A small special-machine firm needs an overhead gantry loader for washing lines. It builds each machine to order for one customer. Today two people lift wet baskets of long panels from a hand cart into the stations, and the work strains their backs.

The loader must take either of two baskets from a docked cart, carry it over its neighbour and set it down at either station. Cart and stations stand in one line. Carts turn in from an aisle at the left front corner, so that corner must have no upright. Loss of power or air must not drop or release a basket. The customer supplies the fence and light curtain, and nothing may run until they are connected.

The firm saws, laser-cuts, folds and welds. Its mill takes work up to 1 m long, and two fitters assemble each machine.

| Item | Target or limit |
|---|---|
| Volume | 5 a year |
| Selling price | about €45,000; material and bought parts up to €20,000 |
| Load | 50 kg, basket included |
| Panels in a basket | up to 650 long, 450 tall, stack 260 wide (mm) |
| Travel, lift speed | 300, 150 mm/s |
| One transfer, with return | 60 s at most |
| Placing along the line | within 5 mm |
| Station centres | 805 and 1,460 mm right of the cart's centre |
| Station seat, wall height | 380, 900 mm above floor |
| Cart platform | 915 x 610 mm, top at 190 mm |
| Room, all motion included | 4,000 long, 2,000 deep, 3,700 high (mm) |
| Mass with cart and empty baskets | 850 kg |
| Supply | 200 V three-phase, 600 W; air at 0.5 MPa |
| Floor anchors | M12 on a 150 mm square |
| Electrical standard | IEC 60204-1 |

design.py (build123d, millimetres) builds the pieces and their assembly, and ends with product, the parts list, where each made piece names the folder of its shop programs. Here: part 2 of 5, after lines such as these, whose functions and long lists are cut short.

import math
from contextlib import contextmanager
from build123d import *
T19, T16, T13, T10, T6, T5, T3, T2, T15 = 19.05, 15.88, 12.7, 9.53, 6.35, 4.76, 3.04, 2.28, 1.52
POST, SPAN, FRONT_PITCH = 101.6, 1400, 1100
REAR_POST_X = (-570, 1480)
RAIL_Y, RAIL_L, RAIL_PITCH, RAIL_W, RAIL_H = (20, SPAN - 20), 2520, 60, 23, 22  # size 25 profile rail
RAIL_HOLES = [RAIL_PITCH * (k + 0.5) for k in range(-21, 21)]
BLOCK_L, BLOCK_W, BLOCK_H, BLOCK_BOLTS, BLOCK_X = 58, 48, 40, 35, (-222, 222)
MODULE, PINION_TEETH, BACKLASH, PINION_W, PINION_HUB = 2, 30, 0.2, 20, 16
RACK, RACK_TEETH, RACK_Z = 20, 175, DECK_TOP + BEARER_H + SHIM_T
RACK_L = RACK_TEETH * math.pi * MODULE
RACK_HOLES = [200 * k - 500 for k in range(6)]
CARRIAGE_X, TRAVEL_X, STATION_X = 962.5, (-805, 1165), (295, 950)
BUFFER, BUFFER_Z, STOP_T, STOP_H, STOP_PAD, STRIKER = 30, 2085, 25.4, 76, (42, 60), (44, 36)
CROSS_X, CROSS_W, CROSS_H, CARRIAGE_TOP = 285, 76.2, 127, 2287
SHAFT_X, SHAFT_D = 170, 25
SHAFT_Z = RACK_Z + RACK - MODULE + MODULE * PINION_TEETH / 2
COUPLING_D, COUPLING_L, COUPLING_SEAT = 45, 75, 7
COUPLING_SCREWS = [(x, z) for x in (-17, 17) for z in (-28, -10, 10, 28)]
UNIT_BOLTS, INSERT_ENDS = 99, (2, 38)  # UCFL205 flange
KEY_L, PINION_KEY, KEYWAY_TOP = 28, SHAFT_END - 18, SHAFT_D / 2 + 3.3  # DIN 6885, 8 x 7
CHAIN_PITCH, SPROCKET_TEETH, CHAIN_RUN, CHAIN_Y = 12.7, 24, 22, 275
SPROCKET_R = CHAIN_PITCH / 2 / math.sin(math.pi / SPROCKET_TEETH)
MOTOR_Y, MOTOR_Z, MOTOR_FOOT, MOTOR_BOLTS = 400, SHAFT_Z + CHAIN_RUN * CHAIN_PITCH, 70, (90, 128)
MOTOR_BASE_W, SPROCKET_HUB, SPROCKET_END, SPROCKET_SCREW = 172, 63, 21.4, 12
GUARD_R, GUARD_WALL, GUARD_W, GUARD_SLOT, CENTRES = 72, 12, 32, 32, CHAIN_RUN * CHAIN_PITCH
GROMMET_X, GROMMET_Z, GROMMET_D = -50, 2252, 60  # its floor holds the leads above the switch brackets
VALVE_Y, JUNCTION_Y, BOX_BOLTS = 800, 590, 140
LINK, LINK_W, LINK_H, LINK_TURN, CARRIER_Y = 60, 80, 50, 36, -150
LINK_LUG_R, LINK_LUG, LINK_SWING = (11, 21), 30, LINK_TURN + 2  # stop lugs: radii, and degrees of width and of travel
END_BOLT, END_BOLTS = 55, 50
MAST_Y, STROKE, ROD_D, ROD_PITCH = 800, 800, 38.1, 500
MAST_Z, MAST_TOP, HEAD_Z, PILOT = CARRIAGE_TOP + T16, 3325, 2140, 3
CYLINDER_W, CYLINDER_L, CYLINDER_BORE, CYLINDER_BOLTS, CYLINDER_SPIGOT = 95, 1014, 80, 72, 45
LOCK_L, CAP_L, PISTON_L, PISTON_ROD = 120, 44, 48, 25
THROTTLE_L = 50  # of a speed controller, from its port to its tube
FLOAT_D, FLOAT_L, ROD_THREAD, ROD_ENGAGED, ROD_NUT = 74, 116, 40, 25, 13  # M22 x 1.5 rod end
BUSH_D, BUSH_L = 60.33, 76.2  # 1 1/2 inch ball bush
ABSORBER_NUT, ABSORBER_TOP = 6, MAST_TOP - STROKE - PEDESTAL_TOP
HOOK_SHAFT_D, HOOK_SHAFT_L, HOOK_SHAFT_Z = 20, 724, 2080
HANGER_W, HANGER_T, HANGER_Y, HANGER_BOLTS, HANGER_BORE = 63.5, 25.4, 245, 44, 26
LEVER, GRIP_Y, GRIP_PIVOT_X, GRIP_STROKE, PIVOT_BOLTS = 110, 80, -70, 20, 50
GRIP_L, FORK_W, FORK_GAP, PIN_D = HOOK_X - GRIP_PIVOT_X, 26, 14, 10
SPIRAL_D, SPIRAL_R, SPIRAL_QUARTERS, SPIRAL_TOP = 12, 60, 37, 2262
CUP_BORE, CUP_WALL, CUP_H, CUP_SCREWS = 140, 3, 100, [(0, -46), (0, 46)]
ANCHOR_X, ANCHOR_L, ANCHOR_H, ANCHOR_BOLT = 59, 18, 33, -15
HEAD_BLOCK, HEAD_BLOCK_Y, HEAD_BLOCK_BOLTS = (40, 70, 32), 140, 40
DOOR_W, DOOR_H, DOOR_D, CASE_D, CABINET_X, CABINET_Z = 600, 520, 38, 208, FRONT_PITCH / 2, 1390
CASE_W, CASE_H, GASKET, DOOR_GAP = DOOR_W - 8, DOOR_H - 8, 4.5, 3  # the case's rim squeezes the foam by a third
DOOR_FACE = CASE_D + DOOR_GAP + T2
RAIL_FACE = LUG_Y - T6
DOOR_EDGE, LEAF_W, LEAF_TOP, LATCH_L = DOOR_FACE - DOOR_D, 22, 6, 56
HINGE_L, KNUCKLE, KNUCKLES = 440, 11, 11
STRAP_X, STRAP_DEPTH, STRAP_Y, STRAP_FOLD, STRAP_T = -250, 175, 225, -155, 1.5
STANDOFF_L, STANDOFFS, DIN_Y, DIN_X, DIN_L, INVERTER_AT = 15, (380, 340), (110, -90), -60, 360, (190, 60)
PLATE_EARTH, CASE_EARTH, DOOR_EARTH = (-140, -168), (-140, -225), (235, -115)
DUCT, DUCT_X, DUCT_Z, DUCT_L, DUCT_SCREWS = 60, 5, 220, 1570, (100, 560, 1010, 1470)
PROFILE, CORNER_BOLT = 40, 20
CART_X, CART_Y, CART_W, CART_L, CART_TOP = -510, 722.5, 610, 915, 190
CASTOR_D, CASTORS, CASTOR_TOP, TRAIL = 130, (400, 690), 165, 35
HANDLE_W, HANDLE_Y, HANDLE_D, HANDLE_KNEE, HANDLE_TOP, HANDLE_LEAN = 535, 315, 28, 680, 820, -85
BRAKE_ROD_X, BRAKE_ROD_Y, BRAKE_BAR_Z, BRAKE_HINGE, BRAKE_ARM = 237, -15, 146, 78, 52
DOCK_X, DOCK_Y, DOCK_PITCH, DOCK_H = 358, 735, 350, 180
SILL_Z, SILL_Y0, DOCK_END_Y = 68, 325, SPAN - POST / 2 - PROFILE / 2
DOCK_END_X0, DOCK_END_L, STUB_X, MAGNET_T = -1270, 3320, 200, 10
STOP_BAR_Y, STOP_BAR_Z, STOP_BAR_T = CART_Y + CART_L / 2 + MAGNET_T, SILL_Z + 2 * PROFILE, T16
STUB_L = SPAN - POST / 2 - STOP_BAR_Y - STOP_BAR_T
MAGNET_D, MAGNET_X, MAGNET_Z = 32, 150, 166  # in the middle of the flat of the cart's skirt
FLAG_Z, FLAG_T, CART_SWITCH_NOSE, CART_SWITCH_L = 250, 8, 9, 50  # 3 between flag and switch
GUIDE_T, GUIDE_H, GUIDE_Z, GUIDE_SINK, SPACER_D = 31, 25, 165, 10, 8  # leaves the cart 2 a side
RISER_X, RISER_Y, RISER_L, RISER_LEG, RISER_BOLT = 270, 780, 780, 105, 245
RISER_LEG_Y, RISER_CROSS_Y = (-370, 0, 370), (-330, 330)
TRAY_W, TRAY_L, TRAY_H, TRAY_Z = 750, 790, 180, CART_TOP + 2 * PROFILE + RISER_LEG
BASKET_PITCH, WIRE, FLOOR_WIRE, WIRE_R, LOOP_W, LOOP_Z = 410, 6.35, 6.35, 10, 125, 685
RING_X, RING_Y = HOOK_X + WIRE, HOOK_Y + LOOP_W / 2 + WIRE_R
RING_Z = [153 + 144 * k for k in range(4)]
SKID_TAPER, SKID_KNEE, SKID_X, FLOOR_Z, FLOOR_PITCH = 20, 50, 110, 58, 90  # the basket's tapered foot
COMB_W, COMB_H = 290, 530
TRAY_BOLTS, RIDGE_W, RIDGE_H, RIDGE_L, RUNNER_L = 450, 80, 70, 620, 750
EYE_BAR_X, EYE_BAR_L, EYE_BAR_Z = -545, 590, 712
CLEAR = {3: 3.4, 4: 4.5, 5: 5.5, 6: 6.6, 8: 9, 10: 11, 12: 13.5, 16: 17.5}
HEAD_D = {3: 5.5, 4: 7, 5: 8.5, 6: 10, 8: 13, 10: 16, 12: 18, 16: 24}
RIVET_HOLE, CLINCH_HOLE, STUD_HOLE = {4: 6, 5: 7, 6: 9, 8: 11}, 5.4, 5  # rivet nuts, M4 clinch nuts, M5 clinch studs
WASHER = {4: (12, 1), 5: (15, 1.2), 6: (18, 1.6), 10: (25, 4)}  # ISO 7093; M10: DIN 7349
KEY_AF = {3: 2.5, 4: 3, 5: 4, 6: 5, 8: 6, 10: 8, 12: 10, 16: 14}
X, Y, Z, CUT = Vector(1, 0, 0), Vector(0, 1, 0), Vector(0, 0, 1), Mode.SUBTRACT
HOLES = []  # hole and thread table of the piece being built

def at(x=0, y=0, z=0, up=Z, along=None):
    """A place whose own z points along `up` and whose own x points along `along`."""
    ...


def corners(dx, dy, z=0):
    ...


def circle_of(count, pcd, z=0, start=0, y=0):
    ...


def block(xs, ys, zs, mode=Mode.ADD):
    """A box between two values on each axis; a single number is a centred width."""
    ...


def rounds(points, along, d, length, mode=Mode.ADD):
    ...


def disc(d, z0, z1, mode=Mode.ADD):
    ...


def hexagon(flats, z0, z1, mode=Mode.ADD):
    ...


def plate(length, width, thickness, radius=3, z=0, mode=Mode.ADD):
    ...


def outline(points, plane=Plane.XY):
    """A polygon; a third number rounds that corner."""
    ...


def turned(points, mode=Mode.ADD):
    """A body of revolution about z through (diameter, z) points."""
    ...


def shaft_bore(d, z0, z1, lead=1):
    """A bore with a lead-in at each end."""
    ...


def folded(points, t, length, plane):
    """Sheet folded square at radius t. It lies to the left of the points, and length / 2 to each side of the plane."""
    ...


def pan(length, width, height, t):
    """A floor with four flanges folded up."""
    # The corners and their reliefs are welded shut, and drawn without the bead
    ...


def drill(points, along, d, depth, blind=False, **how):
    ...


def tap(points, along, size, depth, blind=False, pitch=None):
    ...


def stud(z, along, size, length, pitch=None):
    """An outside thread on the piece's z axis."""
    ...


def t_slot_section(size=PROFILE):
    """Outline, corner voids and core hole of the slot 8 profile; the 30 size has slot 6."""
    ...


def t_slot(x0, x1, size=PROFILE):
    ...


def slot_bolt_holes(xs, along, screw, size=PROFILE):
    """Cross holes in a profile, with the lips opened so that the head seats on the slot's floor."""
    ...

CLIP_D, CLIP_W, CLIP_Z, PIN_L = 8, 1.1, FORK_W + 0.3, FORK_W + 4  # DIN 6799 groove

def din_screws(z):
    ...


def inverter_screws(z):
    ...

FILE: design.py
def make_back_plate():
    with BuildPart() as back:
        plate(500, 380, T2)
        rounds(corners(*STANDOFFS), Z, CLEAR[5], T2, CUT)
        rounds(din_screws(0) + inverter_screws(0), Z, CLINCH_HOLE, T2, CUT)
        rounds([(*PLATE_EARTH, 0)], Z, STUD_HOLE, T2, CUT)
    return back.part


# ---------------------------------------------------------------- dock, riser, tray and baskets

def make_dock_leg():
    with BuildPart() as leg:
        t_slot(0, DOCK_H)
        tap([(DOCK_H, 0, 0)], -X, 8, 22)
    return leg.part


def make_dock_rail():
    with BuildPart() as rail:
        t_slot(-DOCK_PITCH - PROFILE / 2, DOCK_PITCH + PROFILE / 2)
        slot_bolt_holes((-DOCK_PITCH, 0, DOCK_PITCH), -Z, 8)
    return rail.part


def make_dock_sill():
    with BuildPart() as sill:
        t_slot(0, DOCK_END_Y + PROFILE / 2 - SILL_Y0)
    return sill.part


def make_dock_end():
    with BuildPart() as end:
        t_slot(0, DOCK_END_L)
        slot_bolt_holes([x - DOCK_END_X0 for x in REAR_POST_X], Y, 6)
        slot_bolt_holes([CART_X + s * (DOCK_X + PROFILE) - DOCK_END_X0 for s in (-1, 1)], -Z, 6)
    return end.part


def make_cart_stop():
    with BuildPart() as stop:
        t_slot(0, STUB_L)
        slot_bolt_holes([STUB_L - PROFILE / 2], -Z, 6)
        tap([(0, 0, 0)], X, 8, 22)
    return stop.part


def make_stop_bar():
    """It joins the cart stops and carries magnets, damper and cart switch. The origin is between its bolts."""
    rise, ear, edge = MAGNET_Z - STOP_BAR_Z, FLAG_Z - STOP_BAR_Z, 17
    with BuildPart() as bar:
        extrude(outline([(-RISER_X - edge, -edge, 5), (STUB_X + edge, -edge, 5), (STUB_X + edge, rise + edge, 5), (edge - RISER_X, rise + edge, 5),
                         (edge - RISER_X, ear + edge, 5), (-RISER_X - edge, ear + edge, 5)]), STOP_BAR_T)
        drill([(s * STUB_X, 0, STOP_BAR_T) for s in (-1, 1)], -Z, CLEAR[8], STOP_BAR_T)
        tap([(s * MAGNET_X, rise, STOP_BAR_T) for s in (-1, 1)], -Z, 8, STOP_BAR_T)
        tap([(0, rise, STOP_BAR_T)], -Z, 14, STOP_BAR_T, pitch=1.5)
        tap([(-RISER_X, ear, STOP_BAR_T)], -Z, 18, STOP_BAR_T, pitch=1)
    return bar.part


def make_guide_strip():
    """It lies on the dock's legs at y = 0, and its ends lead the cart in."""
    end = DOCK_PITCH + PROFILE / 2
    mouths = [(x, GUIDE_T, GUIDE_H / 2) for x in (-DOCK_PITCH, 0, DOCK_PITCH)]
    with BuildPart() as strip:
        extrude(outline([(-end - GUIDE_T, 0), (end + GUIDE_T, 0), (end, GUIDE_T), (-end, GUIDE_T)]), GUIDE_H)
        drill(mouths, -Y, SPACER_D + 0.1, GUIDE_T)  # for steel sleeves that take the screws' preload
        drill(mouths, -Y, 11, GUIDE_SINK)
    return strip.part


def make_floor_bracket():
    with BuildPart() as bracket:
        folded([(0, 42), (0, 0), (105, 0)], T3, PROFILE, Plane.XZ)
        rounds([(0, 0, CORNER_BOLT)], X, CLEAR[6], T3, CUT)
        rounds([(80, 0, 0)], Z, 12, T3, CUT)  # M10 floor anchor
    return bracket.part


def make_eye_bar():
    with BuildPart() as bar:
        plate(EYE_BAR_L, 95, T6)
        rounds([(REAR_POST_X[0] - EYE_BAR_X + x, 0, 0) for x in (-25, 25)], Z, CLEAR[6], T6, CUT)
        tap([(CART_X + s * BASKET_PITCH / 2 - EYE_BAR_X, 0, T6) for s in (-1, 1)], -Z, 18, T6, pitch=1)
    return bar.part


def make_riser_rail():
    """The lower ones lie upside down."""
    with BuildPart() as rail:
        t_slot(-RISER_L / 2, RISER_L / 2)
        slot_bolt_holes(RISER_LEG_Y, -Z, 8)
        slot_bolt_holes(RISER_CROSS_Y, Y, 8)
        slot_bolt_holes((-RISER_BOLT, RISER_BOLT), Z, 8)
    return rail.part


def tapped_profile(length):
    t_slot(0, length)
    tap([(0, 0, 0)], X, 8, 22)
    tap([(length, 0, 0)], -X, 8, 22)


def make_riser_leg():
    with BuildPart() as leg:
        tapped_profile(RISER_LEG)
    return leg.part


def make_riser_cross():
    with BuildPart() as cross:
        tapped_profile(2 * RISER_X - PROFILE)
    return cross.part


def make_drip_tray():
    with BuildPart() as tray:
        pan(TRAY_W, TRAY_L, TRAY_H, T15)
        rounds(corners(2 * RISER_X, TRAY_BOLTS), Z, CLEAR[6], T15, CUT)
    return tray.part


def make_tray_ridge():
    """A channel between the baskets, open downward. It leaves each 3.5 inward, and the tray's walls leave 7 outward."""
    with BuildPart() as ridge:
        folded([(-RIDGE_W / 2, RIDGE_H), (-RIDGE_W / 2, 0), (RIDGE_W / 2, 0), (RIDGE_W / 2, RIDGE_H)], T15, RIDGE_L, Plane.XZ)
    return ridge.part


def bent_wire(points):
    with BuildLine() as path:
        FilletPolyline(*points, radius=WIRE_R)
    with BuildSketch(Plane(points[0], z_dir=Vector(points[1]) - Vector(points[0]))) as section:
        Circle(WIRE / 2)
    sweep(section.sketch, path.line)


def skid_path(reach, sole):
    """A cradle that is flush with the lowest ring and tapers to its sole, so that it leads the basket past the tray's rim."""
    half = [(reach, 0, RING_Z[0] - WIRE / 2), (reach, 0, SKID_KNEE), (reach - SKID_TAPER, 0, sole + WIRE / 2)]
    return half + [(-x, y, z) for x, y, z in reversed(half)]


RING_PATH = [(0.25, -RING_Y, 0), (RING_X, -RING_Y, 0), (RING_X, RING_Y, 0), (-RING_X, RING_Y, 0), (-RING_X, -RING_Y, 0), (-0.25, -RING_Y, 0)]
LOOP_PATH = [(0, -LOOP_W / 2, FLOOR_Z), (0, -LOOP_W / 2, LOOP_Z), (0, LOOP_W / 2, LOOP_Z), (0, LOOP_W / 2, FLOOR_Z)]
CROSS_SKID_PATH, LONG_SKID_PATH = skid_path(RING_X, 0), skid_path(RING_Y, WIRE)


def make_basket_ring():
    with BuildPart() as ring:
        bent_wire(RING_PATH)
    return ring.part


def make_basket_loop():
    with BuildPart() as loop:
        bent_wire(LOOP_PATH)
    return loop.part


def make_cross_skid():
    with BuildPart() as skid:
        bent_wire(CROSS_SKID_PATH)
    return skid.part


def make_long_skid():
    with BuildPart() as skid:
        bent_wire(LONG_SKID_PATH)
    return skid.part


def make_floor_wire():
    with BuildPart() as wire:
        rounds([(-RING_X - 1, 0, 0)], X, FLOOR_WIRE, 2 * RING_X + 2)
    return wire.part


def make_basket_runner():
    """A flat bar on edge that carries the floor to the loops."""
    with BuildPart() as runner:
        block(T5, RUNNER_L, (0, T16))
    return runner.part


def make_tall_comb():
    """The slotted end of a basket, which keeps the work upright."""
    slot = (COMB_H - 90) / 3
    with BuildPart() as comb:
        with BuildSketch():
            with Locations((0, COMB_H / 2)):
                RectangleRounded(COMB_W, COMB_H, 4)
            with Locations((0, COMB_H / 2 - 20)):
                with GridLocations(29, slot, 8, 3):
                    SlotOverall(slot - 22, 15, rotation=90, mode=CUT)
        extrude(amount=T15)
    return comb.part


# ---------------------------------------------------------------- bought: fasteners

def make_cap_screw(size, length):
    with BuildPart() as screw:
        head = HEAD_D[size]
        turned([(0, -length), (size - 1, -length), (size, 0.5 - length), (size, 0), (head, 0), (head, 0.9 * size), (head - 0.2 * size, size), (0, size)])
        hexagon(KEY_AF[size], 0.45 * size, size, CUT)
    return screw.part


def make_button_screw(length):
    with BuildPart() as screw:
        turned([(0, -length), (6, -length), (6, 0), (10.5, 0), (10.5, 0.6), (8.5, 2.2), (4.8, 3.3), (0, 3.3)])
        hexagon(4, 1.2, 3.3, CUT)
    return screw.part


def make_jack_screw():
    with BuildPart() as screw:
        disc(10, -30, 0)
        hexagon(16, 0, 6.4)
    return screw.part


def make_set_screw(length):
    with BuildPart() as screw:
        disc(6, -length, 0)
        hexagon(3, -3, 0, CUT)
    return screw.part


def make_nut(size, flats, height, pitch=None):
    with BuildPart() as nut:
        hexagon(flats, 0, height)
        tap([(0, 0, 0)], Z, size, height, pitch=pitch)
    return nut.part


def make_rivet_nut(size):
    with BuildPart() as nut:  # a flush head; the bulge that setting forms behind the wall is left out
        disc(RIVET_HOLE[size] + 0.04, -2 * size, 0)
        disc(size + 0.4, -0.7 * size, 0, CUT)
        tap([(0, 0, -0.7 * size)], -Z, size, 1.3 * size)
    return nut.part


def make_lock_nut(size, flats, height, top):
    with BuildPart() as nut:
        hexagon(flats, 0, height)
        disc(flats - 0.7, height, top)
        disc(size, 0, top, CUT)
    return nut.part


def make_clinch_nut():
    with BuildPart() as nut:
        turned([(4, -0.9), (CLINCH_HOLE, -0.9), (CLINCH_HOLE, 0), (7.9, 0), (7.9, 2), (4, 2)])
    return nut.part


def make_clinch_stud():
    with BuildPart() as pin:
        disc(STUD_HOLE, 0, 10)
    return pin.part


def make_washer(size, outside, thickness):
    with BuildPart() as washer:
        disc(outside, 0, thickness)
        disc(size + 0.4, 0, thickness, CUT)
    return washer.part


def make_spacer_sleeve():
    with BuildPart() as sleeve:
        disc(SPACER_D, GUIDE_SINK - GUIDE_T, 0)
        disc(10.6, 0, 1)
        disc(6.2, GUIDE_SINK - GUIDE_T, 1, CUT)
    return sleeve.part


def make_slot_nut(size, profile=PROFILE):
    """The origin is on the profile's face."""
    k = profile / PROFILE
    with BuildPart() as nut:
        block(20 * k, 7.8 * k, (-4.3 * k, -k))
        block(20 * k, 15 * k, (-9.3 * k, -4.3 * k))
        tap([(0, 0, -k)], -Z, size, 8.3 * k)
    return nut.part


def make_corner_bracket():
    with BuildPart() as bracket:
        extrude(outline([(0, 0), (42, 0), (42, 6), (6, 42), (0, 42)], Plane.XZ.offset(-18)), 36)
        block((6, 42), 28, (6, 42), CUT)
        rounds([(CORNER_BOLT, 0, 0)], Z, CLEAR[6], 6, CUT)
        rounds([(0, 0, CORNER_BOLT)], X, CLEAR[6], 6, CUT)
    return bracket.part


def make_end_cap(size):
    with BuildPart() as cap:
        plate(size, size, 3)
        disc(t_slot_section(size)[2] + 0.06, -8, 0)  # ribbed peg
    return cap.part


def make_dock_magnet():
    with BuildPart() as magnet:
        disc(MAGNET_D, 0, MAGNET_T)
        stud(0, -Z, 8, 14)
    return magnet.part


def make_cart_damper():
    """With its lock nut behind the stop bar. The magnets stop the cart 1 before the end of its stroke."""
    with BuildPart() as damper:
        stud(0, -Z, 14, 67, 1.5)
        hexagon(19, -STOP_BAR_T - 6, -STOP_BAR_T)
        disc(12, 0, MAGNET_T)
    return damper.part


def make_cart_switch():
    """With its lock nut. It drops out when the cart stands 2 short, and finds no flag on a cart that came handle first."""
    with BuildPart() as switch:
        stud(CART_SWITCH_NOSE, -Z, 18, CART_SWITCH_L, 1)
        hexagon(24, -STOP_BAR_T - 4, -STOP_BAR_T)
    return switch.part


def make_cart_flag():
    with BuildPart() as flag:
        turned([(0, 0), (25, 0), (25, FLAG_T, 1), (0, FLAG_T)])
        stud(0, -Z, 6, 10)
    return flag.part


def make_cable_tie():
    with BuildPart() as tie:  # on its adhesive base
        plate(20, 20, 4, 2)
        block(5, 20, (4, 17))
        block(5, 17, (7, 15.5), CUT)
    return tie.part


def make_standoff():
    with BuildPart() as standoff:
        disc(7.1, 0, STANDOFF_L)
        disc(5, 0, STANDOFF_L, CUT)
    return standoff.part


def make_key():
    with BuildPart() as key:
        with BuildSketch():
            SlotOverall(KEY_L, 8)
        extrude(amount=7)
    return key.part


def make_spring_pin():
    with BuildPart() as pin:
        disc(6, -18, 18)
        disc(3.6, -18, 18, CUT)
    return pin.part


def make_e_clip():
    with BuildPart() as clip:
        disc(16, 0, 1)
        disc(CLIP_D, 0, 1, CUT)
        block((0, 8), 6.8, (0, 1), CUT)
    return clip.part


# ---------------------------------------------------------------- bought: travel

def rail_section(play, x):
    half = [(RAIL_W / 2 + play, 0), (RAIL_W / 2 + play, 8 + play), (8.5 + play, 11 + play), (8.5 + play, 14 - play),
            (RAIL_W / 2 + play, 17 - play), (RAIL_W / 2 + play, RAIL_H + play)]
    return outline(half + [(-y, z) for y, z in reversed(half)], Plane.YZ.offset(x))


def make_guide_rail():
    with BuildPart() as rail:
        extrude(rail_section(0, -RAIL_L / 2), RAIL_L)
        with Locations(*[(x, 0, RAIL_H) for x in RAIL_HOLES]):
            CounterBoreHole(3.5, 5.5, 8, RAIL_H)
    return rail.part


def make_guide_block():
    with BuildPart() as runner:
        block(BLOCK_L, BLOCK_W, (5.5, BLOCK_H))
        block(84, 46, (5.5, BLOCK_H - 3))  # end caps and wipers
        extrude(rail_section(0.03, -42), 84, mode=CUT)
        tap(corners(BLOCK_BOLTS, BLOCK_BOLTS, BLOCK_H), -Z, 6, 9)
    return runner.part


def make_rack():
    pitch, lean = math.pi * MODULE, math.tan(math.radians(20))
    mouth, root = pitch / 4 + MODULE * lean, pitch / 4 - 1.25 * MODULE * lean
    floor = RACK - 2.25 * MODULE
    tooth = [(root, floor), (mouth, RACK), (pitch - mouth, RACK), (pitch - root, floor)]
    teeth = [(k * pitch + x - RACK_L / 2, z) for k in range(RACK_TEETH) for x, z in tooth]
    with BuildPart() as rack:
        back = [(RACK_L / 2, floor), (RACK_L / 2, 0), (-RACK_L / 2, 0), (-RACK_L / 2, floor)]
        extrude(outline(teeth + back, Plane.XZ.offset(-RACK / 2)), RACK)
        drill([(x, 0, RACK) for x in RACK_HOLES], -Z, CLEAR[5], RACK)
        drill([(x, 0, RACK) for x in RACK_HOLES], -Z, 9.5, RACK - 9)
    return rack.part


def pinion_section():
    pitch_r, pressure = MODULE * PINION_TEETH / 2, math.radians(20)
    base, root, tip = pitch_r * math.cos(pressure), pitch_r - 1.25 * MODULE, pitch_r + MODULE

    def flank(radius, tooth, side):
        roll = math.acos(min(1, base / radius))
        half = (math.pi * MODULE / 2 - BACKLASH) / 2 / pitch_r + math.tan(pressure) - pressure - math.tan(roll) + roll
        turn = 2 * math.pi * tooth / PINION_TEETH + side * half
        return radius * math.cos(turn), radius * math.sin(turn)

    with BuildSketch() as section:
        with BuildLine():
            for k in range(PINION_TEETH):
                for side in (-1, 1):
                    Line(flank(root, k, side), flank(base, k, side))
                    ThreePointArc(*[flank(r, k, side) for r in (base, pitch_r, tip)])
                RadiusArc(flank(tip, k, 1), flank(tip, k, -1), tip)
                Line(flank(root, k, 1), flank(root, k + 1, -1))
        make_face()
    return section.sketch


def make_pinion():
    length = PINION_W + PINION_HUB
    with BuildPart() as pinion:
        extrude(pinion_section(), PINION_W)
        disc(50, PINION_W, length)
        disc(SHAFT_D, 0, length, CUT)
        chamfer([e for e in pinion.edges().filter_by(GeomType.CIRCLE) if e.is_closed and abs(e.arc_center.Z - PINION_W) > 1], 0.5)
        block((0, KEYWAY_TOP), 8, (0, length), CUT)
        tap([(25, 0, PINION_W + PINION_HUB / 2)], -X, 6, 10)
    return pinion.part


def make_buffer():
    with BuildPart() as buffer:
        turned([(0, 0), (BUFFER, 0), (BUFFER, BUFFER, 4), (0, BUFFER)])
        stud(0, -Z, 8, 20)
    return buffer.part


def make_bearing_flange():
    with BuildPart() as flange:
        extrude(outline([(-80, 0, 14), (0, -42, 34), (80, 0, 14), (0, 42, 34)]), 13)
        disc(66, 13, 27)
        disc(46, 0, 27, CUT)
        disc(52, 8.5, 23.5, CUT)
        rounds([(s * UNIT_BOLTS / 2, 0, 0) for s in (-1, 1)], Z, 16, 13, CUT)
    return flange.part


def make_bearing_insert():
    with BuildPart() as insert:
        disc(51.94, 8.55, 23.45)
        disc(36, *INSERT_ENDS)
        shaft_bore(SHAFT_D, *INSERT_ENDS)
        tap([(-18, 0, 33)], X, 6, 7)
    return insert.part


def coupling_shell(side):
    disc(COUPLING_D, -COUPLING_L / 2, COUPLING_L / 2)
    shaft_bore(SHAFT_D - 0.02, -COUPLING_L / 2, COUPLING_L / 2)
    block(COUPLING_D, (side * 0.75, -side * COUPLING_D), COUPLING_L, CUT)


def make_coupling_body():
    with BuildPart() as body:
        coupling_shell(-1)
        tap([(x, 0, z) for x, z in COUPLING_SCREWS], -Y, 6, 18)
    return body.part


def make_coupling_cap():
    with BuildPart() as cap:
        coupling_shell(1)
        rounds([(x, 0, z) for x, z in COUPLING_SCREWS], Y, CLEAR[6], COUPLING_SEAT, CUT)
        rounds([(x, COUPLING_SEAT, z) for x, z in COUPLING_SCREWS], Y, HEAD_D[6] + 0.5, COUPLING_D / 2, CUT)
    return cap.part


def make_sprocket(bore, key_w, key_top):
    """The origin is in the middle of the teeth."""
    with BuildPart() as sprocket:
        with BuildSketch(Plane.XY.offset(-3.6)):
            Circle(SPROCKET_R + 3)
            with PolarLocations(SPROCKET_R, SPROCKET_TEETH):
                Circle(4, mode=CUT)
                Polygon((-1.6, -3.6), (4, -6), (4, 6), (-1.6, 3.6), align=None, mode=CUT)
        extrude(amount=7.2)
        disc(SPROCKET_HUB, 3.6, SPROCKET_END)
        shaft_bore(bore, -3.6, SPROCKET_END)
        block((0, key_top + 0.3), key_w, (-3.6, SPROCKET_END), CUT)
        tap([(SPROCKET_HUB / 2, 0, SPROCKET_SCREW)], -X, 6, SPROCKET_HUB / 2 - key_top)
    return sprocket.part


def make_roller_chain():
    """The origin is on the lower sprocket; y points to the upper one."""
    run, half = CHAIN_RUN * CHAIN_PITCH, SPROCKET_TEETH // 2
    wrap = [p[:2] for p in circle_of(SPROCKET_TEETH, 2 * SPROCKET_R)[:half + 1]]
    pins = [(x, run + y) for x, y in wrap] + [(x, -y) for x, y in wrap]
    pins += [(s * SPROCKET_R, k * CHAIN_PITCH) for s in (-1, 1) for k in range(1, CHAIN_RUN)]
    with BuildPart() as chain:
        with BuildSketch(Plane.XY.offset(4), Plane.XY.offset(-7)):
            with Locations((0, run / 2)):
                SlotCenterToCenter(run, 2 * SPROCKET_R + 8, rotation=90)
                SlotCenterToCenter(run, 2 * SPROCKET_R - 8, rotation=90, mode=CUT)
            with Locations(*pins):
                Circle(5.8)
        extrude(amount=3)
        rounds([(x, y, -4) for x, y in pins], Z, 7.92, 8)
        rounds([(x, y, -8.25) for x, y in pins], Z, 3.97, 16.5)  # ANSI 40 riveted pins
        rounds([(x, y, 7) for x, y in pins[-2:]], Z, 3.97, 2.95)  # the connecting link's pins, and its clip
        block((SPROCKET_R - 4.5, SPROCKET_R + 4.5), (pins[-2][1] - 5, pins[-1][1] + 5), (7, 8.8))
    return chain.part


def make_gearmotor():
    """The origin is where the motor's axis meets the output's."""
    with BuildPart() as motor:
        extrude(outline([(-60, -60), (60, -60), (60, 66, 45), (-60, 66, 25)], Plane.XZ.offset(-50)), 100)  # reducer
        fillet(motor.faces().filter_by(Axis.Y).edges().filter_by(lambda e: e.center().Z > -59), 8)
        plate(MOTOR_BOLTS[0] + 30, MOTOR_BOLTS[1] + 26, 12, 8, -MOTOR_FOOT)
        rounds(corners(*MOTOR_BOLTS, -MOTOR_FOOT), Z, CLEAR[8], 12, CUT)
        shell = [(-58, 0), (-58, 48), (-72, 48), (-72, 56), (-165, 56), (-165, 66), (-240, 66, 18), (-240, 0)]  # stator; cowl over brake and fan
        revolve(outline(shell), Axis.X)
        with BuildSketch(Plane.YZ.offset(-165)):  # cooling fins
            with PolarLocations(58, 20, 9):
                Rectangle(10, 3)
        extrude(amount=88)
        with BuildSketch(Plane.YZ.offset(-240)):  # air inlet
            with PolarLocations(32, 16):
                SlotOverall(24, 4)
            Circle(6)
        extrude(amount=3, mode=CUT)
        block((-155, -90), (-88, -50), (-32, 32))  # terminal box
        rounds([(0, -50, 0)], -Y, 60, 42)  # output boss with its lip seal
        rounds([(0, 30, 0)], -Y, 25.06, 122, CUT)
        rounds([(0, 10.1, 0)], -Y, 90, 20.2, CUT)
    return motor.part


def make_gearmotor_shaft():
    shoulder = MOTOR_Y - CHAIN_Y - SPROCKET_END
    with BuildPart() as shaft:
        disc(25, -28, shoulder)
        disc(88, -10, 10)  # hypoid wheel
        disc(21.98, shoulder, shoulder + 28)
        block((0, 13.5), 6, (shoulder + 2, shoulder + 26))  # its 6 mm key
    return shaft.part


def link_sectors(x, ys, radii, start, arc, mode=Mode.ADD):
    """Two opposite ring sectors round the pin at x. Angles count from the upright, the way that a bend moves the lugs."""
    for turn in (90 + start, 270 + start):
        way = X.rotate(Axis.Y, -turn)
        section = outline([(radii[0], ys[0]), (radii[1], ys[0]), (radii[1], ys[1]), (radii[0], ys[1])], Plane((x, 0, 0), way, way.cross(Y)))
        revolve(section, Axis((x, 0, 0), -Y), arc, mode=mode)


def link_sides(fork=True, tongue=True, x0=0, x1=LINK, back=0):
    """Two side bands. The outer cheeks at x0 have the bores and pockets, the inner ones at x1 the pins and stop lugs.
    The lugs meet the pockets' ends when the chain is straight, or `back` degrees later."""
    outer, step, inner = LINK_W / 2, LINK_W / 2 - 4, LINK_W / 2 - 8
    for side in (-1, 1):
        block((x0, x1), (side * inner, side * outer), LINK_H)
        for x, present, keep, clear in ((x0, fork, (step + 0.15, outer), (inner, step + 0.15)), (x1, tongue, (inner, step - 0.15), (step - 0.15, outer))):
            if present:
                rounds([(x, side * keep[0], 0)], Y * side, LINK_H, keep[1] - keep[0])
                rounds([(x, side * clear[0], 0)], Y * side, LINK_H + 3, clear[1] - clear[0], CUT)
                block((x - 13, x + 13), (side * clear[0], side * clear[1]), LINK_H, CUT)
        if fork:
            rounds([(x0, side * step, 0)], Y * side, 12.3, 4, CUT)
            link_sectors(x0, (side * step, side * (step + 2.6)), (LINK_LUG_R[0] - 0.3, LINK_LUG_R[1] + 0.3),
                         -LINK_LUG / 2 - back, LINK_LUG + LINK_SWING + back, CUT)
        if tongue:
            rounds([(x1, side * inner, 0)], Y * side, 12, 7.5)
            link_sectors(x1, (side * (step - 1), side * (step + 2.3)), LINK_LUG_R, -LINK_LUG / 2, LINK_LUG)


def make_carrier_link():
    with BuildPart() as link:
        link_sides()
        for side in (-1, 1):
            block((LINK / 2 - 12, LINK / 2 + 12), LINK_W - 16, (side * (LINK_H / 2 - 4), side * LINK_H / 2))
    return link.part


def make_carrier_foot():
    """The fixed end; the origin is on its pins."""
    with BuildPart() as end:
        link_sides(fork=False, x0=-END_BOLT - 15, x1=0)
        block((-END_BOLT - 15, -30), LINK_W - 16, (-LINK_H / 2, 6 - LINK_H / 2))
        rounds([(-END_BOLT, s * END_BOLTS / 2, -LINK_H / 2) for s in (-1, 1)], Z, CLEAR[5], 6, CUT)
    return end.part


def make_carrier_head():
    """The moving end, which lets the last link pivot; the origin is on its bores."""
    with BuildPart() as end:
        link_sides(tongue=False, x1=END_BOLT + 15, back=8)
        block((30, END_BOLT + 15), LINK_W - 16, (LINK_H / 2 - 10, LINK_H / 2))
        tap([(END_BOLT, s * END_BOLTS / 2, LINK_H / 2) for s in (-1, 1)], -Z, 5, 10)
    return end.part


def make_proximity_switch():
    with BuildPart() as switch:
        plate(18, 28, 28, 2)
        tap([(0, y, 0) for y in (-9, 9)], Z, 3, 8)
    return switch.part


def make_photo_eye():
    with BuildPart() as eye:
        stud(0, -Z, 18, 35, 1)
        hexagon(24, 0, 4)
        disc(16, 4, 18)
    return eye.part


def make_grommet():
    with BuildPart() as grommet:
        turned([(GROMMET_D - 8, -2), (GROMMET_D + 4, -2), (GROMMET_D + 4, 0), (GROMMET_D, 0), (GROMMET_D, T10),
                (GROMMET_D + 4, T10), (GROMMET_D + 4, T10 + 2), (GROMMET_D - 8, T10 + 2)])
    return grommet.part


def footed_box(width, height, screw):
    plate(width, BOX_BOLTS + 16, 5)
    plate(width, BOX_BOLTS - 20, height, 5)
    rounds([(0, s * BOX_BOLTS / 2, 0) for s in (-1, 1)], Z, CLEAR[screw], 5, CUT)


def make_junction_box():
    with BuildPart() as box:
        footed_box(64, 55, 5)
    return box.part


def make_sensor_hub():
    with BuildPart() as hub:
        footed_box(30, 20, 5)
        rounds([(x, 14 * k - 49, 20) for x in (-7, 7) for k in range(8)], Z, 10, 6)  # M8 sockets
    return hub.part


def make_valve_manifold():
    with BuildPart() as manifold:
        footed_box(64, 28, 5)
        for y in (-36, 0, 36):  # lift, rod lock, hooks
            block(110, (y - 13, y + 13), (28, 62))
        rounds([(55, -36, 45)], X, 22, 20)  # regulator for the down stroke
    return manifold.part


def make_air_unit():
    """Lockable valve, filter-regulator, dump valve and pressure switch on one bracket; y points up."""
    with BuildPart() as unit:
        block(84, (-60, 10), (0, 3))
        rounds([(x, 0, 0) for x in (-30, 30)], Z, CLEAR[5], 3, CUT)
        block(130, (-60, -18), (3, 56))
        rounds([(0, -60, 30)], -Y, 44, 95)
        rounds([(0, -18, 30)], Y, 34, 45)
        rounds([(0, -39, 56)], Z, 40, 16)
        block((40, 64), (-18, 22), (16, 46))  # the dump valve's coil, and its silencer
        rounds([(48, -60, 30)], -Y, 18, 40)
        rounds([(-65, -39, 30)], -X, 13, 28)  # 3/8 quick coupling plug for the shop's air
        rounds([(-65, -39, 30)], -X, 7.5, 28, CUT)
    return unit.part


# ---------------------------------------------------------------- bought: lift and grip

LIFT_PORTS = (LOCK_L - 20, CYLINDER_L - CAP_L / 2)


def make_lift_cylinder():
    with BuildPart() as cylinder:
        plate(CYLINDER_W, CYLINDER_W, LOCK_L, 10)  # rod lock and rod cover
        plate(CYLINDER_W, CYLINDER_W, CAP_L, 10, CYLINDER_L - CAP_L)
        disc(CYLINDER_BORE + 7, LOCK_L, CYLINDER_L - CAP_L)
        rounds(corners(CYLINDER_BOLTS, CYLINDER_BOLTS, LOCK_L), Z, 10, CYLINDER_L - LOCK_L - CAP_L)  # tie rods
        rounds(corners(CYLINDER_BOLTS, CYLINDER_BOLTS, CYLINDER_L), -Z, 14, 5, CUT)
        disc(CYLINDER_SPIGOT - 0.1, -14, 0)
        disc(CYLINDER_BORE, LOCK_L, CYLINDER_L - CAP_L, CUT)
        disc(PISTON_ROD + 0.06, -14, LOCK_L, CUT)
        disc(33, LOCK_L - 28, CYLINDER_L - CAP_L + 28, CUT)  # cushion chambers
        tap(corners(CYLINDER_BOLTS, CYLINDER_BOLTS), Z, 10, 19)
        tap([(0, -CYLINDER_W / 2, z) for z in LIFT_PORTS], Y, 16.66, 12, pitch=1.337)  # G3/8 ports
        rounds([(0, -CYLINDER_W / 2, z) for z in LIFT_PORTS], Y, 9, 35, CUT)
    return cylinder.part


def make_lift_piston():
    """In the cylinder's coordinates, fully drawn in."""
    top, end = CYLINDER_L - CAP_L, HEAD_Z + FLOAT_L + ROD_THREAD - ROD_ENGAGED - MAST_Z
    with BuildPart() as piston:
        disc(CYLINDER_BORE - 2, top - PISTON_L, top)
        for z0, z1 in ((5, 12), (18, 30), (36, 43)):  # seal, wear band over the magnet, seal
            disc(CYLINDER_BORE - 0.06, top - z1, top - z0)
        disc(32, top - PISTON_L - 24, top + 24)  # cushion spears
        disc(PISTON_ROD, end, top)
        for side in (-1, 1):  # spanner flats
            block((side * 11, side * PISTON_ROD), PISTON_ROD, (end + 2, end + 14), CUT)
        stud(end, -Z, 22, ROD_THREAD, 1.5)
    return piston.part


def make_speed_controller():
    """One needle meters the air out. The other meters it in, so that the head takes up the basket without a jump."""
    with BuildPart() as valve:
        stud(0, -Z, 16.66, 9, 1.337)
        hexagon(19, 0, 6)
        disc(20, 6, 28)
        disc(10, 28, 38)
        rounds([(0, 0, 17)], -Y, 16, THROTTLE_L)
        rounds([(0, -THROTTLE_L / 2, 17)], Z, 10, 21)  # the meter-in needle
        disc(8, -9, 20, CUT)
        rounds([(0, 0, 17)], -Y, 7, THROTTLE_L, CUT)
    return valve.part


def make_reed_switch():
    """It clips on a tie rod, which is its z axis."""
    with BuildPart() as switch:
        block((-8, 8), (-18, 3), 28)
        disc(10, -14, 14, CUT)
        block(9.9, (0, 3), 28, CUT)
    return switch.part


def make_floating_joint():
    with BuildPart() as joint:
        hexagon(41, 0, 16)
        turned([(0, 16), (FLOAT_D, 16, 3), (FLOAT_D, 70, 6), (0, 70)])
        hexagon(32, 70, FLOAT_L)
        stud(0, -Z, 22, 44, 1.5)
        tap([(0, 0, FLOAT_L)], -Z, 22, 32, pitch=1.5)
    return joint.part


def make_ball_bush():
    with BuildPart() as bush:
        disc(BUSH_D - 0.02, 0, BUSH_L)
        chamfer(bush.edges().filter_by(GeomType.CIRCLE), 1)
        disc(ROD_D + 0.06, 0, BUSH_L, CUT)
    return bush.part

def make_shock_absorber():
    """With its lock nut."""
    with BuildPart() as absorber:
        stud(ABSORBER_TOP - 10, -Z, 20, 85, 1.5)
        hexagon(27, 0, ABSORBER_NUT)
        disc(6, ABSORBER_TOP - 10, ABSORBER_TOP - 9)
        disc(18, ABSORBER_TOP - 9, ABSORBER_TOP)
    return absorber.part


def make_spiral_anchor():
    """It grips the spiral lead's upper end under the mast plate, where tubes and cores part."""
    with BuildPart() as anchor:
        block(ANCHOR_L, (ANCHOR_BOLT - 7, 10), (-ANCHOR_H, 0))
        rounds([(-ANCHOR_L / 2, 0, SPIRAL_TOP - CARRIAGE_TOP)], X, SPIRAL_D, ANCHOR_L, CUT)
        rounds([(0, ANCHOR_BOLT, 0)], -Z, CLEAR[6], ANCHOR_H, CUT)
    return anchor.part


def make_head_block():
    """It grips the spiral lead's lower end, tees its two tubes to both grip cylinders and takes their switches' plugs."""
    width, length, height = HEAD_BLOCK
    with BuildPart() as tee:
        plate(width, length, height)
        rounds([(0, -length / 2, CUP_WALL + SPIRAL_D / 2)], -Y, SPIRAL_D + 5, 12)
        for side in (-1, 1):
            rounds([(side * width / 2, 12 * lane, 22) for lane in (-1, 0, 1)], X * side, 10, 6)
        tap([(0, s * HEAD_BLOCK_BOLTS / 2, 0) for s in (-1, 1)], Z, 5, 13)
    return tee.part


def make_flanged_bush():
    with BuildPart() as bush:
        turned([(HOOK_SHAFT_D, -25), (HANGER_BORE - 1, -25), (HANGER_BORE + 0.03, -24), (HANGER_BORE + 0.03, 0), (34, 0), (34, 3), (HOOK_SHAFT_D, 3)])
    return bush.part


def clevis(x, reach):
    """A fork round a pin at x, closed at x + reach."""
    block((x, x + reach), FORK_W, 22)
    rounds([(x, -FORK_W / 2, 0)], Y, 22, FORK_W)
    block((x - 18, x + 18), FORK_GAP, 22, CUT)
    rounds([(x, -FORK_W / 2, 0)], Y, PIN_D, FORK_W, CUT)


GRIP_PORTS = (40, 135)


def make_grip_cylinder():
    with BuildPart() as cylinder:
        clevis(0, 26)
        rounds([(26, 0, 0)], X, 38, 124)
        rounds([(150, 0, 0)], X, 26, 16)
        rounds([(x, 15, 0) for x in GRIP_PORTS], Y, 13, 20)  # push-in speed controllers
        block((65, 110), 10, (17, 27))  # two magnetic switches
        rounds([(66, 0, 0)], X, 32, 24 + GRIP_STROKE, CUT)
        rounds([(66, 0, 0)], X, 12.06, 100, CUT)
    return cylinder.part


def make_grip_piston():
    with BuildPart() as piston:
        clevis(GRIP_L, -36)
        rounds([(66, 0, 0)], X, 31.94, 24)
        rounds([(66, 0, 0)], X, 12, GRIP_L - 100)
    return piston.part


# ---------------------------------------------------------------- bought: cabinet

def make_operator(knob=False, stem=False):
    """A 22 mm button, lamp or switch, put through the door from behind. The origin is on the door's face."""
    with BuildPart() as operator:
        block(30, 40, (-48, -T2))
        stud(-T2, Z, 22, 8 + T2, 1)
        if stem:
            stud(8, Z, 12, 16, 1)
        else:
            turned([(0, 8), (21, 8), (21, 15, 3), (0, 15)])
        if knob:
            block(6, 19, (15, 27))
    return operator.part


def make_toggle_switch():
    with BuildPart() as switch:
        block(18, 30, (-30, -T2))
        stud(-T2, Z, 12, 8 + T2, 0.75)
        turned([(0, 8), (3, 8), (6, 24, 2), (0, 24)])
    return switch.part


def make_toggle_plate():
    """With its captive nut."""
    with BuildPart() as guard:
        plate(24, 40, 1)
        hexagon(14, 1, 4)
        tap([(0, 0, 0)], Z, 12, 4, pitch=0.75)
    return guard.part


def make_earth_lug():
    with BuildPart() as lug:
        disc(10, 0, 1.5)
        block(5, (0, 16), (0, 1.5))
        block(5, (9, 16), (0, 5))
        disc(5.3, 0, 1.5, CUT)
    return lug.part


def make_bezel():
    with BuildPart() as bezel:
        turned([(0, 0), (30, 0), (30, 9, 2), (0, 9)])
        tap([(0, 0, 0)], Z, 22, 9, pitch=1)
    return bezel.part


def make_mushroom():
    with BuildPart() as cap:
        turned([(0, 0), (22, 0), (22, 8), (40, 8), (40, 19, 7), (0, 19)])
        tap([(0, 0, 0)], Z, 12, 10, pitch=1)
    return cap.part


def make_tower_pole():
    with BuildPart() as pole:
        turned([(0, 0), (36, 0), (36, 6), (22, 8), (22, 72), (40, 80), (40, 108), (0, 108)])
        stud(0, -Z, 20, 12, 1.5)
    return pole.part


def make_tower_lens():
    with BuildPart() as lens:
        turned([(0, 0), (40, 0, 1.5), (40, 37, 1.5), (0, 37)])
    return lens.part


def make_gland(cable_d):
    with BuildPart() as gland:
        stud(0, -Z, 20, 10, 1.5)
        hexagon(24, 0, 16)
        turned([(0, 16), (23, 16), (23, 26, 5), (0, 26)])
        disc(cable_d + 0.1, -10, 26, CUT)  # its seal, drawn down on the cable
    return gland.part


def make_guard_socket():
    with BuildPart() as socket:
        stud(0, -Z, 20, 10, 1.5)
        hexagon(24, 0, 5)
        disc(16, 5, 18)
        disc(12, 8, 18, CUT)  # IEC 61076-2-101 M12 coupling
        disc(8, 8, 17)
    return socket.part


def case_leaf(length):
    """Leaves lie on the case's side (z = 0) or on the door's flange; x is the cabinet's depth."""
    block((DOOR_EDGE - LEAF_W, DOOR_EDGE - 1), length, (0, LEAF_TOP))


def door_leaf(start, length):
    block((start, DOOR_EDGE + LEAF_W), length, ((DOOR_W - CASE_W) / 2, LEAF_TOP))


def knuckles(first):
    pitch = HINGE_L / KNUCKLES
    return [(k * pitch - HINGE_L / 2 + 0.1, (k + 1) * pitch - HINGE_L / 2 - 0.1) for k in range(first, KNUCKLES, 2)]


def make_hinge_base():
    with BuildPart() as base:
        case_leaf(HINGE_L)
        for y0, y1 in knuckles(0):
            rounds([(DOOR_EDGE, y0, KNUCKLE)], Y, 9, y1 - y0)
            block((DOOR_EDGE - 6, DOOR_EDGE - 1), (y0, y1), (LEAF_TOP, KNUCKLE))
        rounds([(DOOR_EDGE, -HINGE_L / 2, KNUCKLE)], Y, 5, HINGE_L, CUT)
    return base.part


def make_hinge_leaf():
    with BuildPart() as leaf:
        door_leaf(DOOR_EDGE + 1, HINGE_L)
        for y0, y1 in knuckles(1):
            rounds([(DOOR_EDGE, y0, KNUCKLE)], Y, 9, y1 - y0)
            block((DOOR_EDGE + 1, DOOR_EDGE + 6), (y0, y1), (LEAF_TOP, KNUCKLE))
        rounds([(DOOR_EDGE, -HINGE_L / 2, KNUCKLE)], Y, 5.08, HINGE_L, CUT)
    return leaf.part


def make_hinge_pin():
    with BuildPart() as pin:
        rounds([(DOOR_EDGE, -HINGE_L / 2, KNUCKLE)], Y, 5, HINGE_L)
    return pin.part


def make_check_strap():
    """It hangs in a loop from the case's roof, and is taut when the door stands square."""
    roof, door = CASE_H / 2 - T2, DOOR_FACE - T2 - STRAP_T
    with BuildPart() as strap:
        folded([(roof, STRAP_DEPTH - 12), (roof, STRAP_DEPTH + 14), (STRAP_FOLD, STRAP_DEPTH + 14), (STRAP_FOLD, door), (STRAP_Y + 12, door)],
               STRAP_T, 20, Plane.YZ.offset(STRAP_X))
        rounds([(STRAP_X, roof, STRAP_DEPTH)], -Y, 5.3, STRAP_T, CUT)
        rounds([(STRAP_X, STRAP_Y, door)], Z, 5.3, STRAP_T, CUT)
    return strap.part


def make_door_latch():
    with BuildPart() as latch:
        case_leaf(LATCH_L)
        block((DOOR_EDGE - LEAF_W + 2, DOOR_EDGE - 1), 20, (LEAF_TOP, 12))
    return latch.part


def make_latch_keeper():
    with BuildPart() as keeper:
        door_leaf(DOOR_EDGE - 1, LATCH_L)
        block((DOOR_EDGE - 1, DOOR_EDGE + LEAF_W - 2), 20, (LEAF_TOP, 12))
    return keeper.part


def make_din_rail():
    half = [(13.5, 0), (13.5, 6.5), (17.5, 6.5), (17.5, 7.5), (12.5, 7.5), (12.5, 1)]  # EN 60715, 35 x 7.5
    with BuildPart() as rail:
        extrude(outline(half + [(-y, z) for y, z in reversed(half)], Plane.YZ.offset(-DIN_L / 2)), DIN_L)
        rounds([(s * (DIN_L / 2 - 10), 0, 0) for s in (-1, 1)], Z, CLEAR[4], 1, CUT)
    return rail.part


def make_din_unit(width, height, depth):
    """A case that clips on the 35 mm rail, with a terminal step above and below."""
    with BuildPart() as unit:
        block(width, height, (3, 0.7 * depth))
        block(width, 0.6 * height, (3, depth))
        block(width, 34, (3, 7.5), CUT)
        block(width, 35, (6.5, 7.5), CUT)
    return unit.part


def make_inverter():
    with BuildPart() as inverter:
        plate(68, 160, 3)
        block(68, 128, (3, 112))
        for x in range(-24, 25, 12):  # heat sink
            block((x - 4, x + 4), 128, (6, 30), CUT)
        rounds([(0, s * 72, 0) for s in (-1, 1)], Z, CLEAR[4], 3, CUT)
    return inverter.part


DUCT_WINDOW = 1040 - DUCT_Z  # where fingers are broken out for the cables


def make_duct():
    """z points out of the post and y up."""
    with BuildPart() as duct:
        block(DUCT - 3, (0, DUCT_L), (0, DUCT - 1.5))
        block(DUCT - 7, (0, DUCT_L), (2, DUCT), CUT)
        for side in (-1, 1):  # grooves for the cover
            block((side * (DUCT / 2 - 2), side * DUCT), (0, DUCT_L), (DUCT - 8, DUCT - 6), CUT)
        with Locations(*[(0, y, DUCT / 2) for y in range(15, DUCT_L, 20)]):
            Box(DUCT, 8, 36, mode=CUT)
        block((-DUCT, 0), (DUCT_WINDOW - 41, DUCT_WINDOW + 31), (12, 48), CUT)
        rounds([(0, y, 0) for y in DUCT_SCREWS], Z, CLEAR[4], 2, CUT)
    return duct.part


def make_duct_cover():
    half = [(DUCT / 2, DUCT), (DUCT / 2, DUCT - 8), (DUCT / 2 - 1.5, DUCT - 8), (DUCT / 2 - 2, DUCT - 6), (DUCT / 2 - 1.5, DUCT - 6), (DUCT / 2 - 1.5, DUCT - 1.5)]
    with BuildPart() as cover:
        extrude(outline(half + [(-x, z) for x, z in reversed(half)], Plane.XZ), -DUCT_L)
    return cover.part


def make_mains_plug():
    with BuildPart() as plug:
        turned([(0, 0), (20, 0), (44, 30), (44, 75), (0, 75)])
        rounds(circle_of(4, 22, 75), Z, 5, 18)
    return plug.part


# ---------------------------------------------------------------- bought: hand cart

def riser_bolts(z):
    return [(x, y + RISER_Y - CART_Y, z) for x, y, _ in corners(2 * RISER_X, 2 * RISER_BOLT)]


def make_cart_platform():
    with BuildPart() as platform:
        plate(CART_W, CART_L, 42, 40, CART_TOP - 42)
        fillet(platform.edges().group_by(Axis.Z)[-1], 6)
        plate(CART_W - 16, CART_L - 16, CASTOR_TOP, 32, mode=CUT)
        tap(riser_bolts(CART_TOP), -Z, 8, 20)  # rivet nuts
        rounds([(s * BRAKE_ROD_X, HANDLE_Y + BRAKE_ROD_Y - CART_Y, CASTOR_TOP) for s in (-1, 1)], Z, 9, CART_TOP - CASTOR_TOP, CUT)
    return platform.part


def castor_plate():
    plate(90, 110, 4, 8, CASTOR_TOP - 4)
    rounds(corners(68, 88, CASTOR_TOP - 4), -Z, 13, 5)  # bolt heads


def castor_legs(trail, top):
    crown, toe = CASTOR_TOP - 20, CASTOR_D / 2 - 14
    disc(72, crown, top)
    extrude(outline([(-16 - trail, toe, 10), (16 - trail, toe, 10), (38, crown), (-38, crown)], Plane.YZ.offset(-26)), 52)
    block(45, CASTOR_D, (0, crown - 4), CUT)
    rounds([(-32, -trail, CASTOR_D / 2)], X, 14, 64)


def make_castor_fork():
    """The fixed castor, under the handle."""
    with BuildPart() as fork:
        castor_plate()
        castor_legs(0, CASTOR_TOP - 4)
    return fork.part


def make_swivel_plate():
    with BuildPart() as top:  # with upper ball race and king pin
        castor_plate()
        disc(72, CASTOR_TOP - 10, CASTOR_TOP - 4)
        disc(16, CASTOR_TOP - 25, CASTOR_TOP - 10)
        disc(36, CASTOR_TOP - 28, CASTOR_TOP - 24.1)
    return top.part


def make_swivel_fork():
    with BuildPart() as fork:
        castor_legs(TRAIL, CASTOR_TOP - 10.05)
        disc(16.1, CASTOR_TOP - 25, CASTOR_TOP, CUT)
    return fork.part


def make_castor_wheel():
    half = [(14.1, 22), (34, 22), (34, 8), (90, 8), (90, 19), (CASTOR_D, 19, 10)]
    with BuildPart() as wheel:
        turned(half + [(d, -z, *r) for d, z, *r in reversed(half)])
    return wheel.part


def make_cart_handle():
    side = [(HANDLE_W / 2, 0, CART_TOP + 30), (HANDLE_W / 2, 0, HANDLE_KNEE), (HANDLE_W / 2, HANDLE_LEAN, HANDLE_TOP)]
    with BuildPart() as handle:
        with BuildLine():
            FilletPolyline(*side, *[(-x, y, z) for x, y, z in reversed(side)], radius=70)
        with BuildSketch(Plane(side[0])):
            Circle(HANDLE_D / 2)
        sweep()
        block(HANDLE_W - 16, (-6, -4), (455, 600))  # back plate
    return handle.part


def make_handle_bracket():
    with BuildPart() as bracket:
        plate(46, 60, 95, 4)
        disc(HANDLE_D, 30, 95, CUT)
        rounds([(s * 23, 12, z) for s in (1,) for z in (25, 70)], X, 13, 5)
        rounds([(-23, 12, z) for z in (25, 70)], -X, 13, 5)
    return bracket.part


HANDLE_WAY = Vector(0, HANDLE_LEAN, HANDLE_TOP - HANDLE_KNEE).normalized()
BRAKE_HINGE_AT = Z * HANDLE_KNEE + HANDLE_WAY * BRAKE_HINGE
BRAKE_ARM_WAY = X.cross(HANDLE_WAY)


def make_brake_lever():
    """A hinge sleeve on the handle's tube, which is its z axis, with an arm and a pin for the rod."""
    with BuildPart() as lever:
        disc(HANDLE_D + 6, -14, 14)
        extrude(outline([(0, -12), (BRAKE_ARM + 9, -9, 6), (BRAKE_ARM + 9, 9, 6), (0, 12)], Plane.XZ.offset(-3)), 6)
        disc(HANDLE_D, -14, 14, CUT)
        rounds([(BRAKE_ARM, 0, 0)], Y, 8, HANDLE_W / 2 - BRAKE_ROD_X + 9)
    return lever.part


def make_brake_rod():
    """The origin is on the floor, under the handle's tubes."""
    foot, knee, eye = Vector(0, BRAKE_ROD_Y, BRAKE_BAR_Z), Vector(0, BRAKE_ROD_Y, CART_TOP + 85), BRAKE_HINGE_AT + BRAKE_ARM_WAY * BRAKE_ARM
    with BuildPart() as rod:
        with BuildLine():
            FilletPolyline(foot, knee, eye, radius=40)
        with BuildSketch(Plane(foot)):
            Circle(4)
        sweep()
        rounds([eye], (knee - eye).normalized(), 11, 130)  # adjusting sleeve
        rounds([eye - X * 7], X, 16, 14)
        rounds([eye - X * 7], X, 8, 14, CUT)
    return rod.part


def make_brake_bar():
    """It joins the rods under the platform, and has a shoe over each fixed wheel."""
    axle = CART_Y - CASTORS[1] / 2 - HANDLE_Y
    with BuildPart() as bar:
        block(2 * BRAKE_ROD_X + 20, (BRAKE_ROD_Y - 10, BRAKE_ROD_Y + 10), (BRAKE_BAR_Z - 5, BRAKE_BAR_Z))
        for x in (-CASTORS[0] / 2, CASTORS[0] / 2):
            block((x - 18, x + 18), (BRAKE_ROD_Y, axle - 40), (BRAKE_BAR_Z - 5, BRAKE_BAR_Z))
            block((x - 18, x + 18), (axle - 46, axle - 40), (CASTOR_D / 2 + 40, BRAKE_BAR_Z))
        rounds([(-CART_W / 2, axle, CASTOR_D / 2)], X, CASTOR_D + 0.1, CART_W, CUT)
    return bar.part


# ---------------------------------------------------------------- assembly, in the fitter's order

PLACES, THREADS, BODIES, JOINS, ORDER = {}, {}, {"frame": []}, [], []
BENCHES = [(ORDER, "frame")]


def put(piece, places, way=Z, travel=60, body=None, step=None, **joins):
    """One step: copies of a piece come in from `way`. Keywords name the copies that each is joined to."""
    steps, bench_body = BENCHES[-1]
    names = []
    for place in places if isinstance(places, list) else [places]:
        PLACES.setdefault(piece, []).append(place)
        names.append(f"{piece}-{len(PLACES[piece])}")
    BODIES.setdefault(body or bench_body, []).extend(names)
    JOINS.extend([name, other, kind] for kind, others in joins.items() for other in others for name in names)
    if way is None:  # it comes with the step before
        steps[-1]["put"] += names
    else:
        steps.append({"put": list(names), **(step or {"from": list(way), "travel": travel})})
    return names


@contextmanager
def bench(name, way=Z, travel=300, body="frame", step=None):
    """What is put inside is built aside, and then comes in as one."""
    BENCHES.append(([], body))
    yield
    steps = BENCHES.pop()[0]
    BENCHES[-1][0].extend([{"group": name, "steps": steps}, {"put": ["@" + name], **(step or {"from": list(way), "travel": travel})}])


def axis_of(place):
    return Vector(*(round(v, 6) for v in Plane(place).z_dir))


def screws(size, length, points, up=Z, base=Location(), body=None):
    places = [base * at(*p, up) for p in points]
    return put(f"Screw M{size}x{length}", places, axis_of(places[0]), length + 2, body)


def washer_screws(size, length, points, base, body=None):
    """Screws on large washers, along the base's z axis."""
    put(f"Washer M{size}", [base * at(*p) for p in points], axis_of(base), 20, body)
    screws(size, length, [Vector(p) + Z * WASHER[size][1] for p in points], base=base, body=body)


def rivet_nuts(size, points, up, wall, base=Location(), body=None):
    places = [base * at(*p, up) for p in points]
    put(f"Rivet nut M{size}", places, axis_of(places[0]), 20, body, crimp=[wall])


def earth_point(place, sheet=None, length=10, body=None):
    """A lug on bare metal: on a stud of its own in a sheet, or else under a screw of its own."""
    out = axis_of(place)
    if sheet:
        put("Earth stud", place * at(z=-T2), -out, 15, press=sheet)
    put("Earth lug", place, out, 15, body)
    if sheet:
        put("Nut M5", place * at(z=1.5), out, 15)
    else:
        screws(5, length, [(0, 0, 1.5)], base=place, body=body)


def set_screw(place, radius, z, body, side=1):
    """It goes in with thread locker, and its tip bears at that radius from the place's z axis."""
    spot = place * at(side * (radius + 8), 0, z, X * side)
    put("Set screw", spot, axis_of(spot), 20, body)


def copies(piece, make, *sizes):
    HOLES.clear()
    shape = make(*sizes)
    THREADS[piece] = [{"male": h.get("male", False), "d": h["tap"], "pitch": h["pitch"], "from": h["at"],
                       "to": tuple(Vector(h["at"]) + Vector(h["along"]) * h["thread"])} for h in HOLES if "tap" in h]
    return [place * shape for place in PLACES[piece]]


POSTS = [("Front post", 0, 0), ("Duct post", FRONT_PITCH, 0), *[("Rear post", x, SPAN) for x in REAR_POST_X]]
CARRIAGE = Location((CARRIAGE_X, 0, 0))
MAST = Location((CARRIAGE_X, MAST_Y, 0))
GUARD = CARRIAGE * at(SHAFT_X, CHAIN_Y + GUARD_W / 2, SHAFT_Z, -Y)
CABINET = at(CABINET_X, RAIL_FACE, CABINET_Z, -Y)
SIDES = {"right": MAST, "left": MAST * Rot(0, 0, 180)}
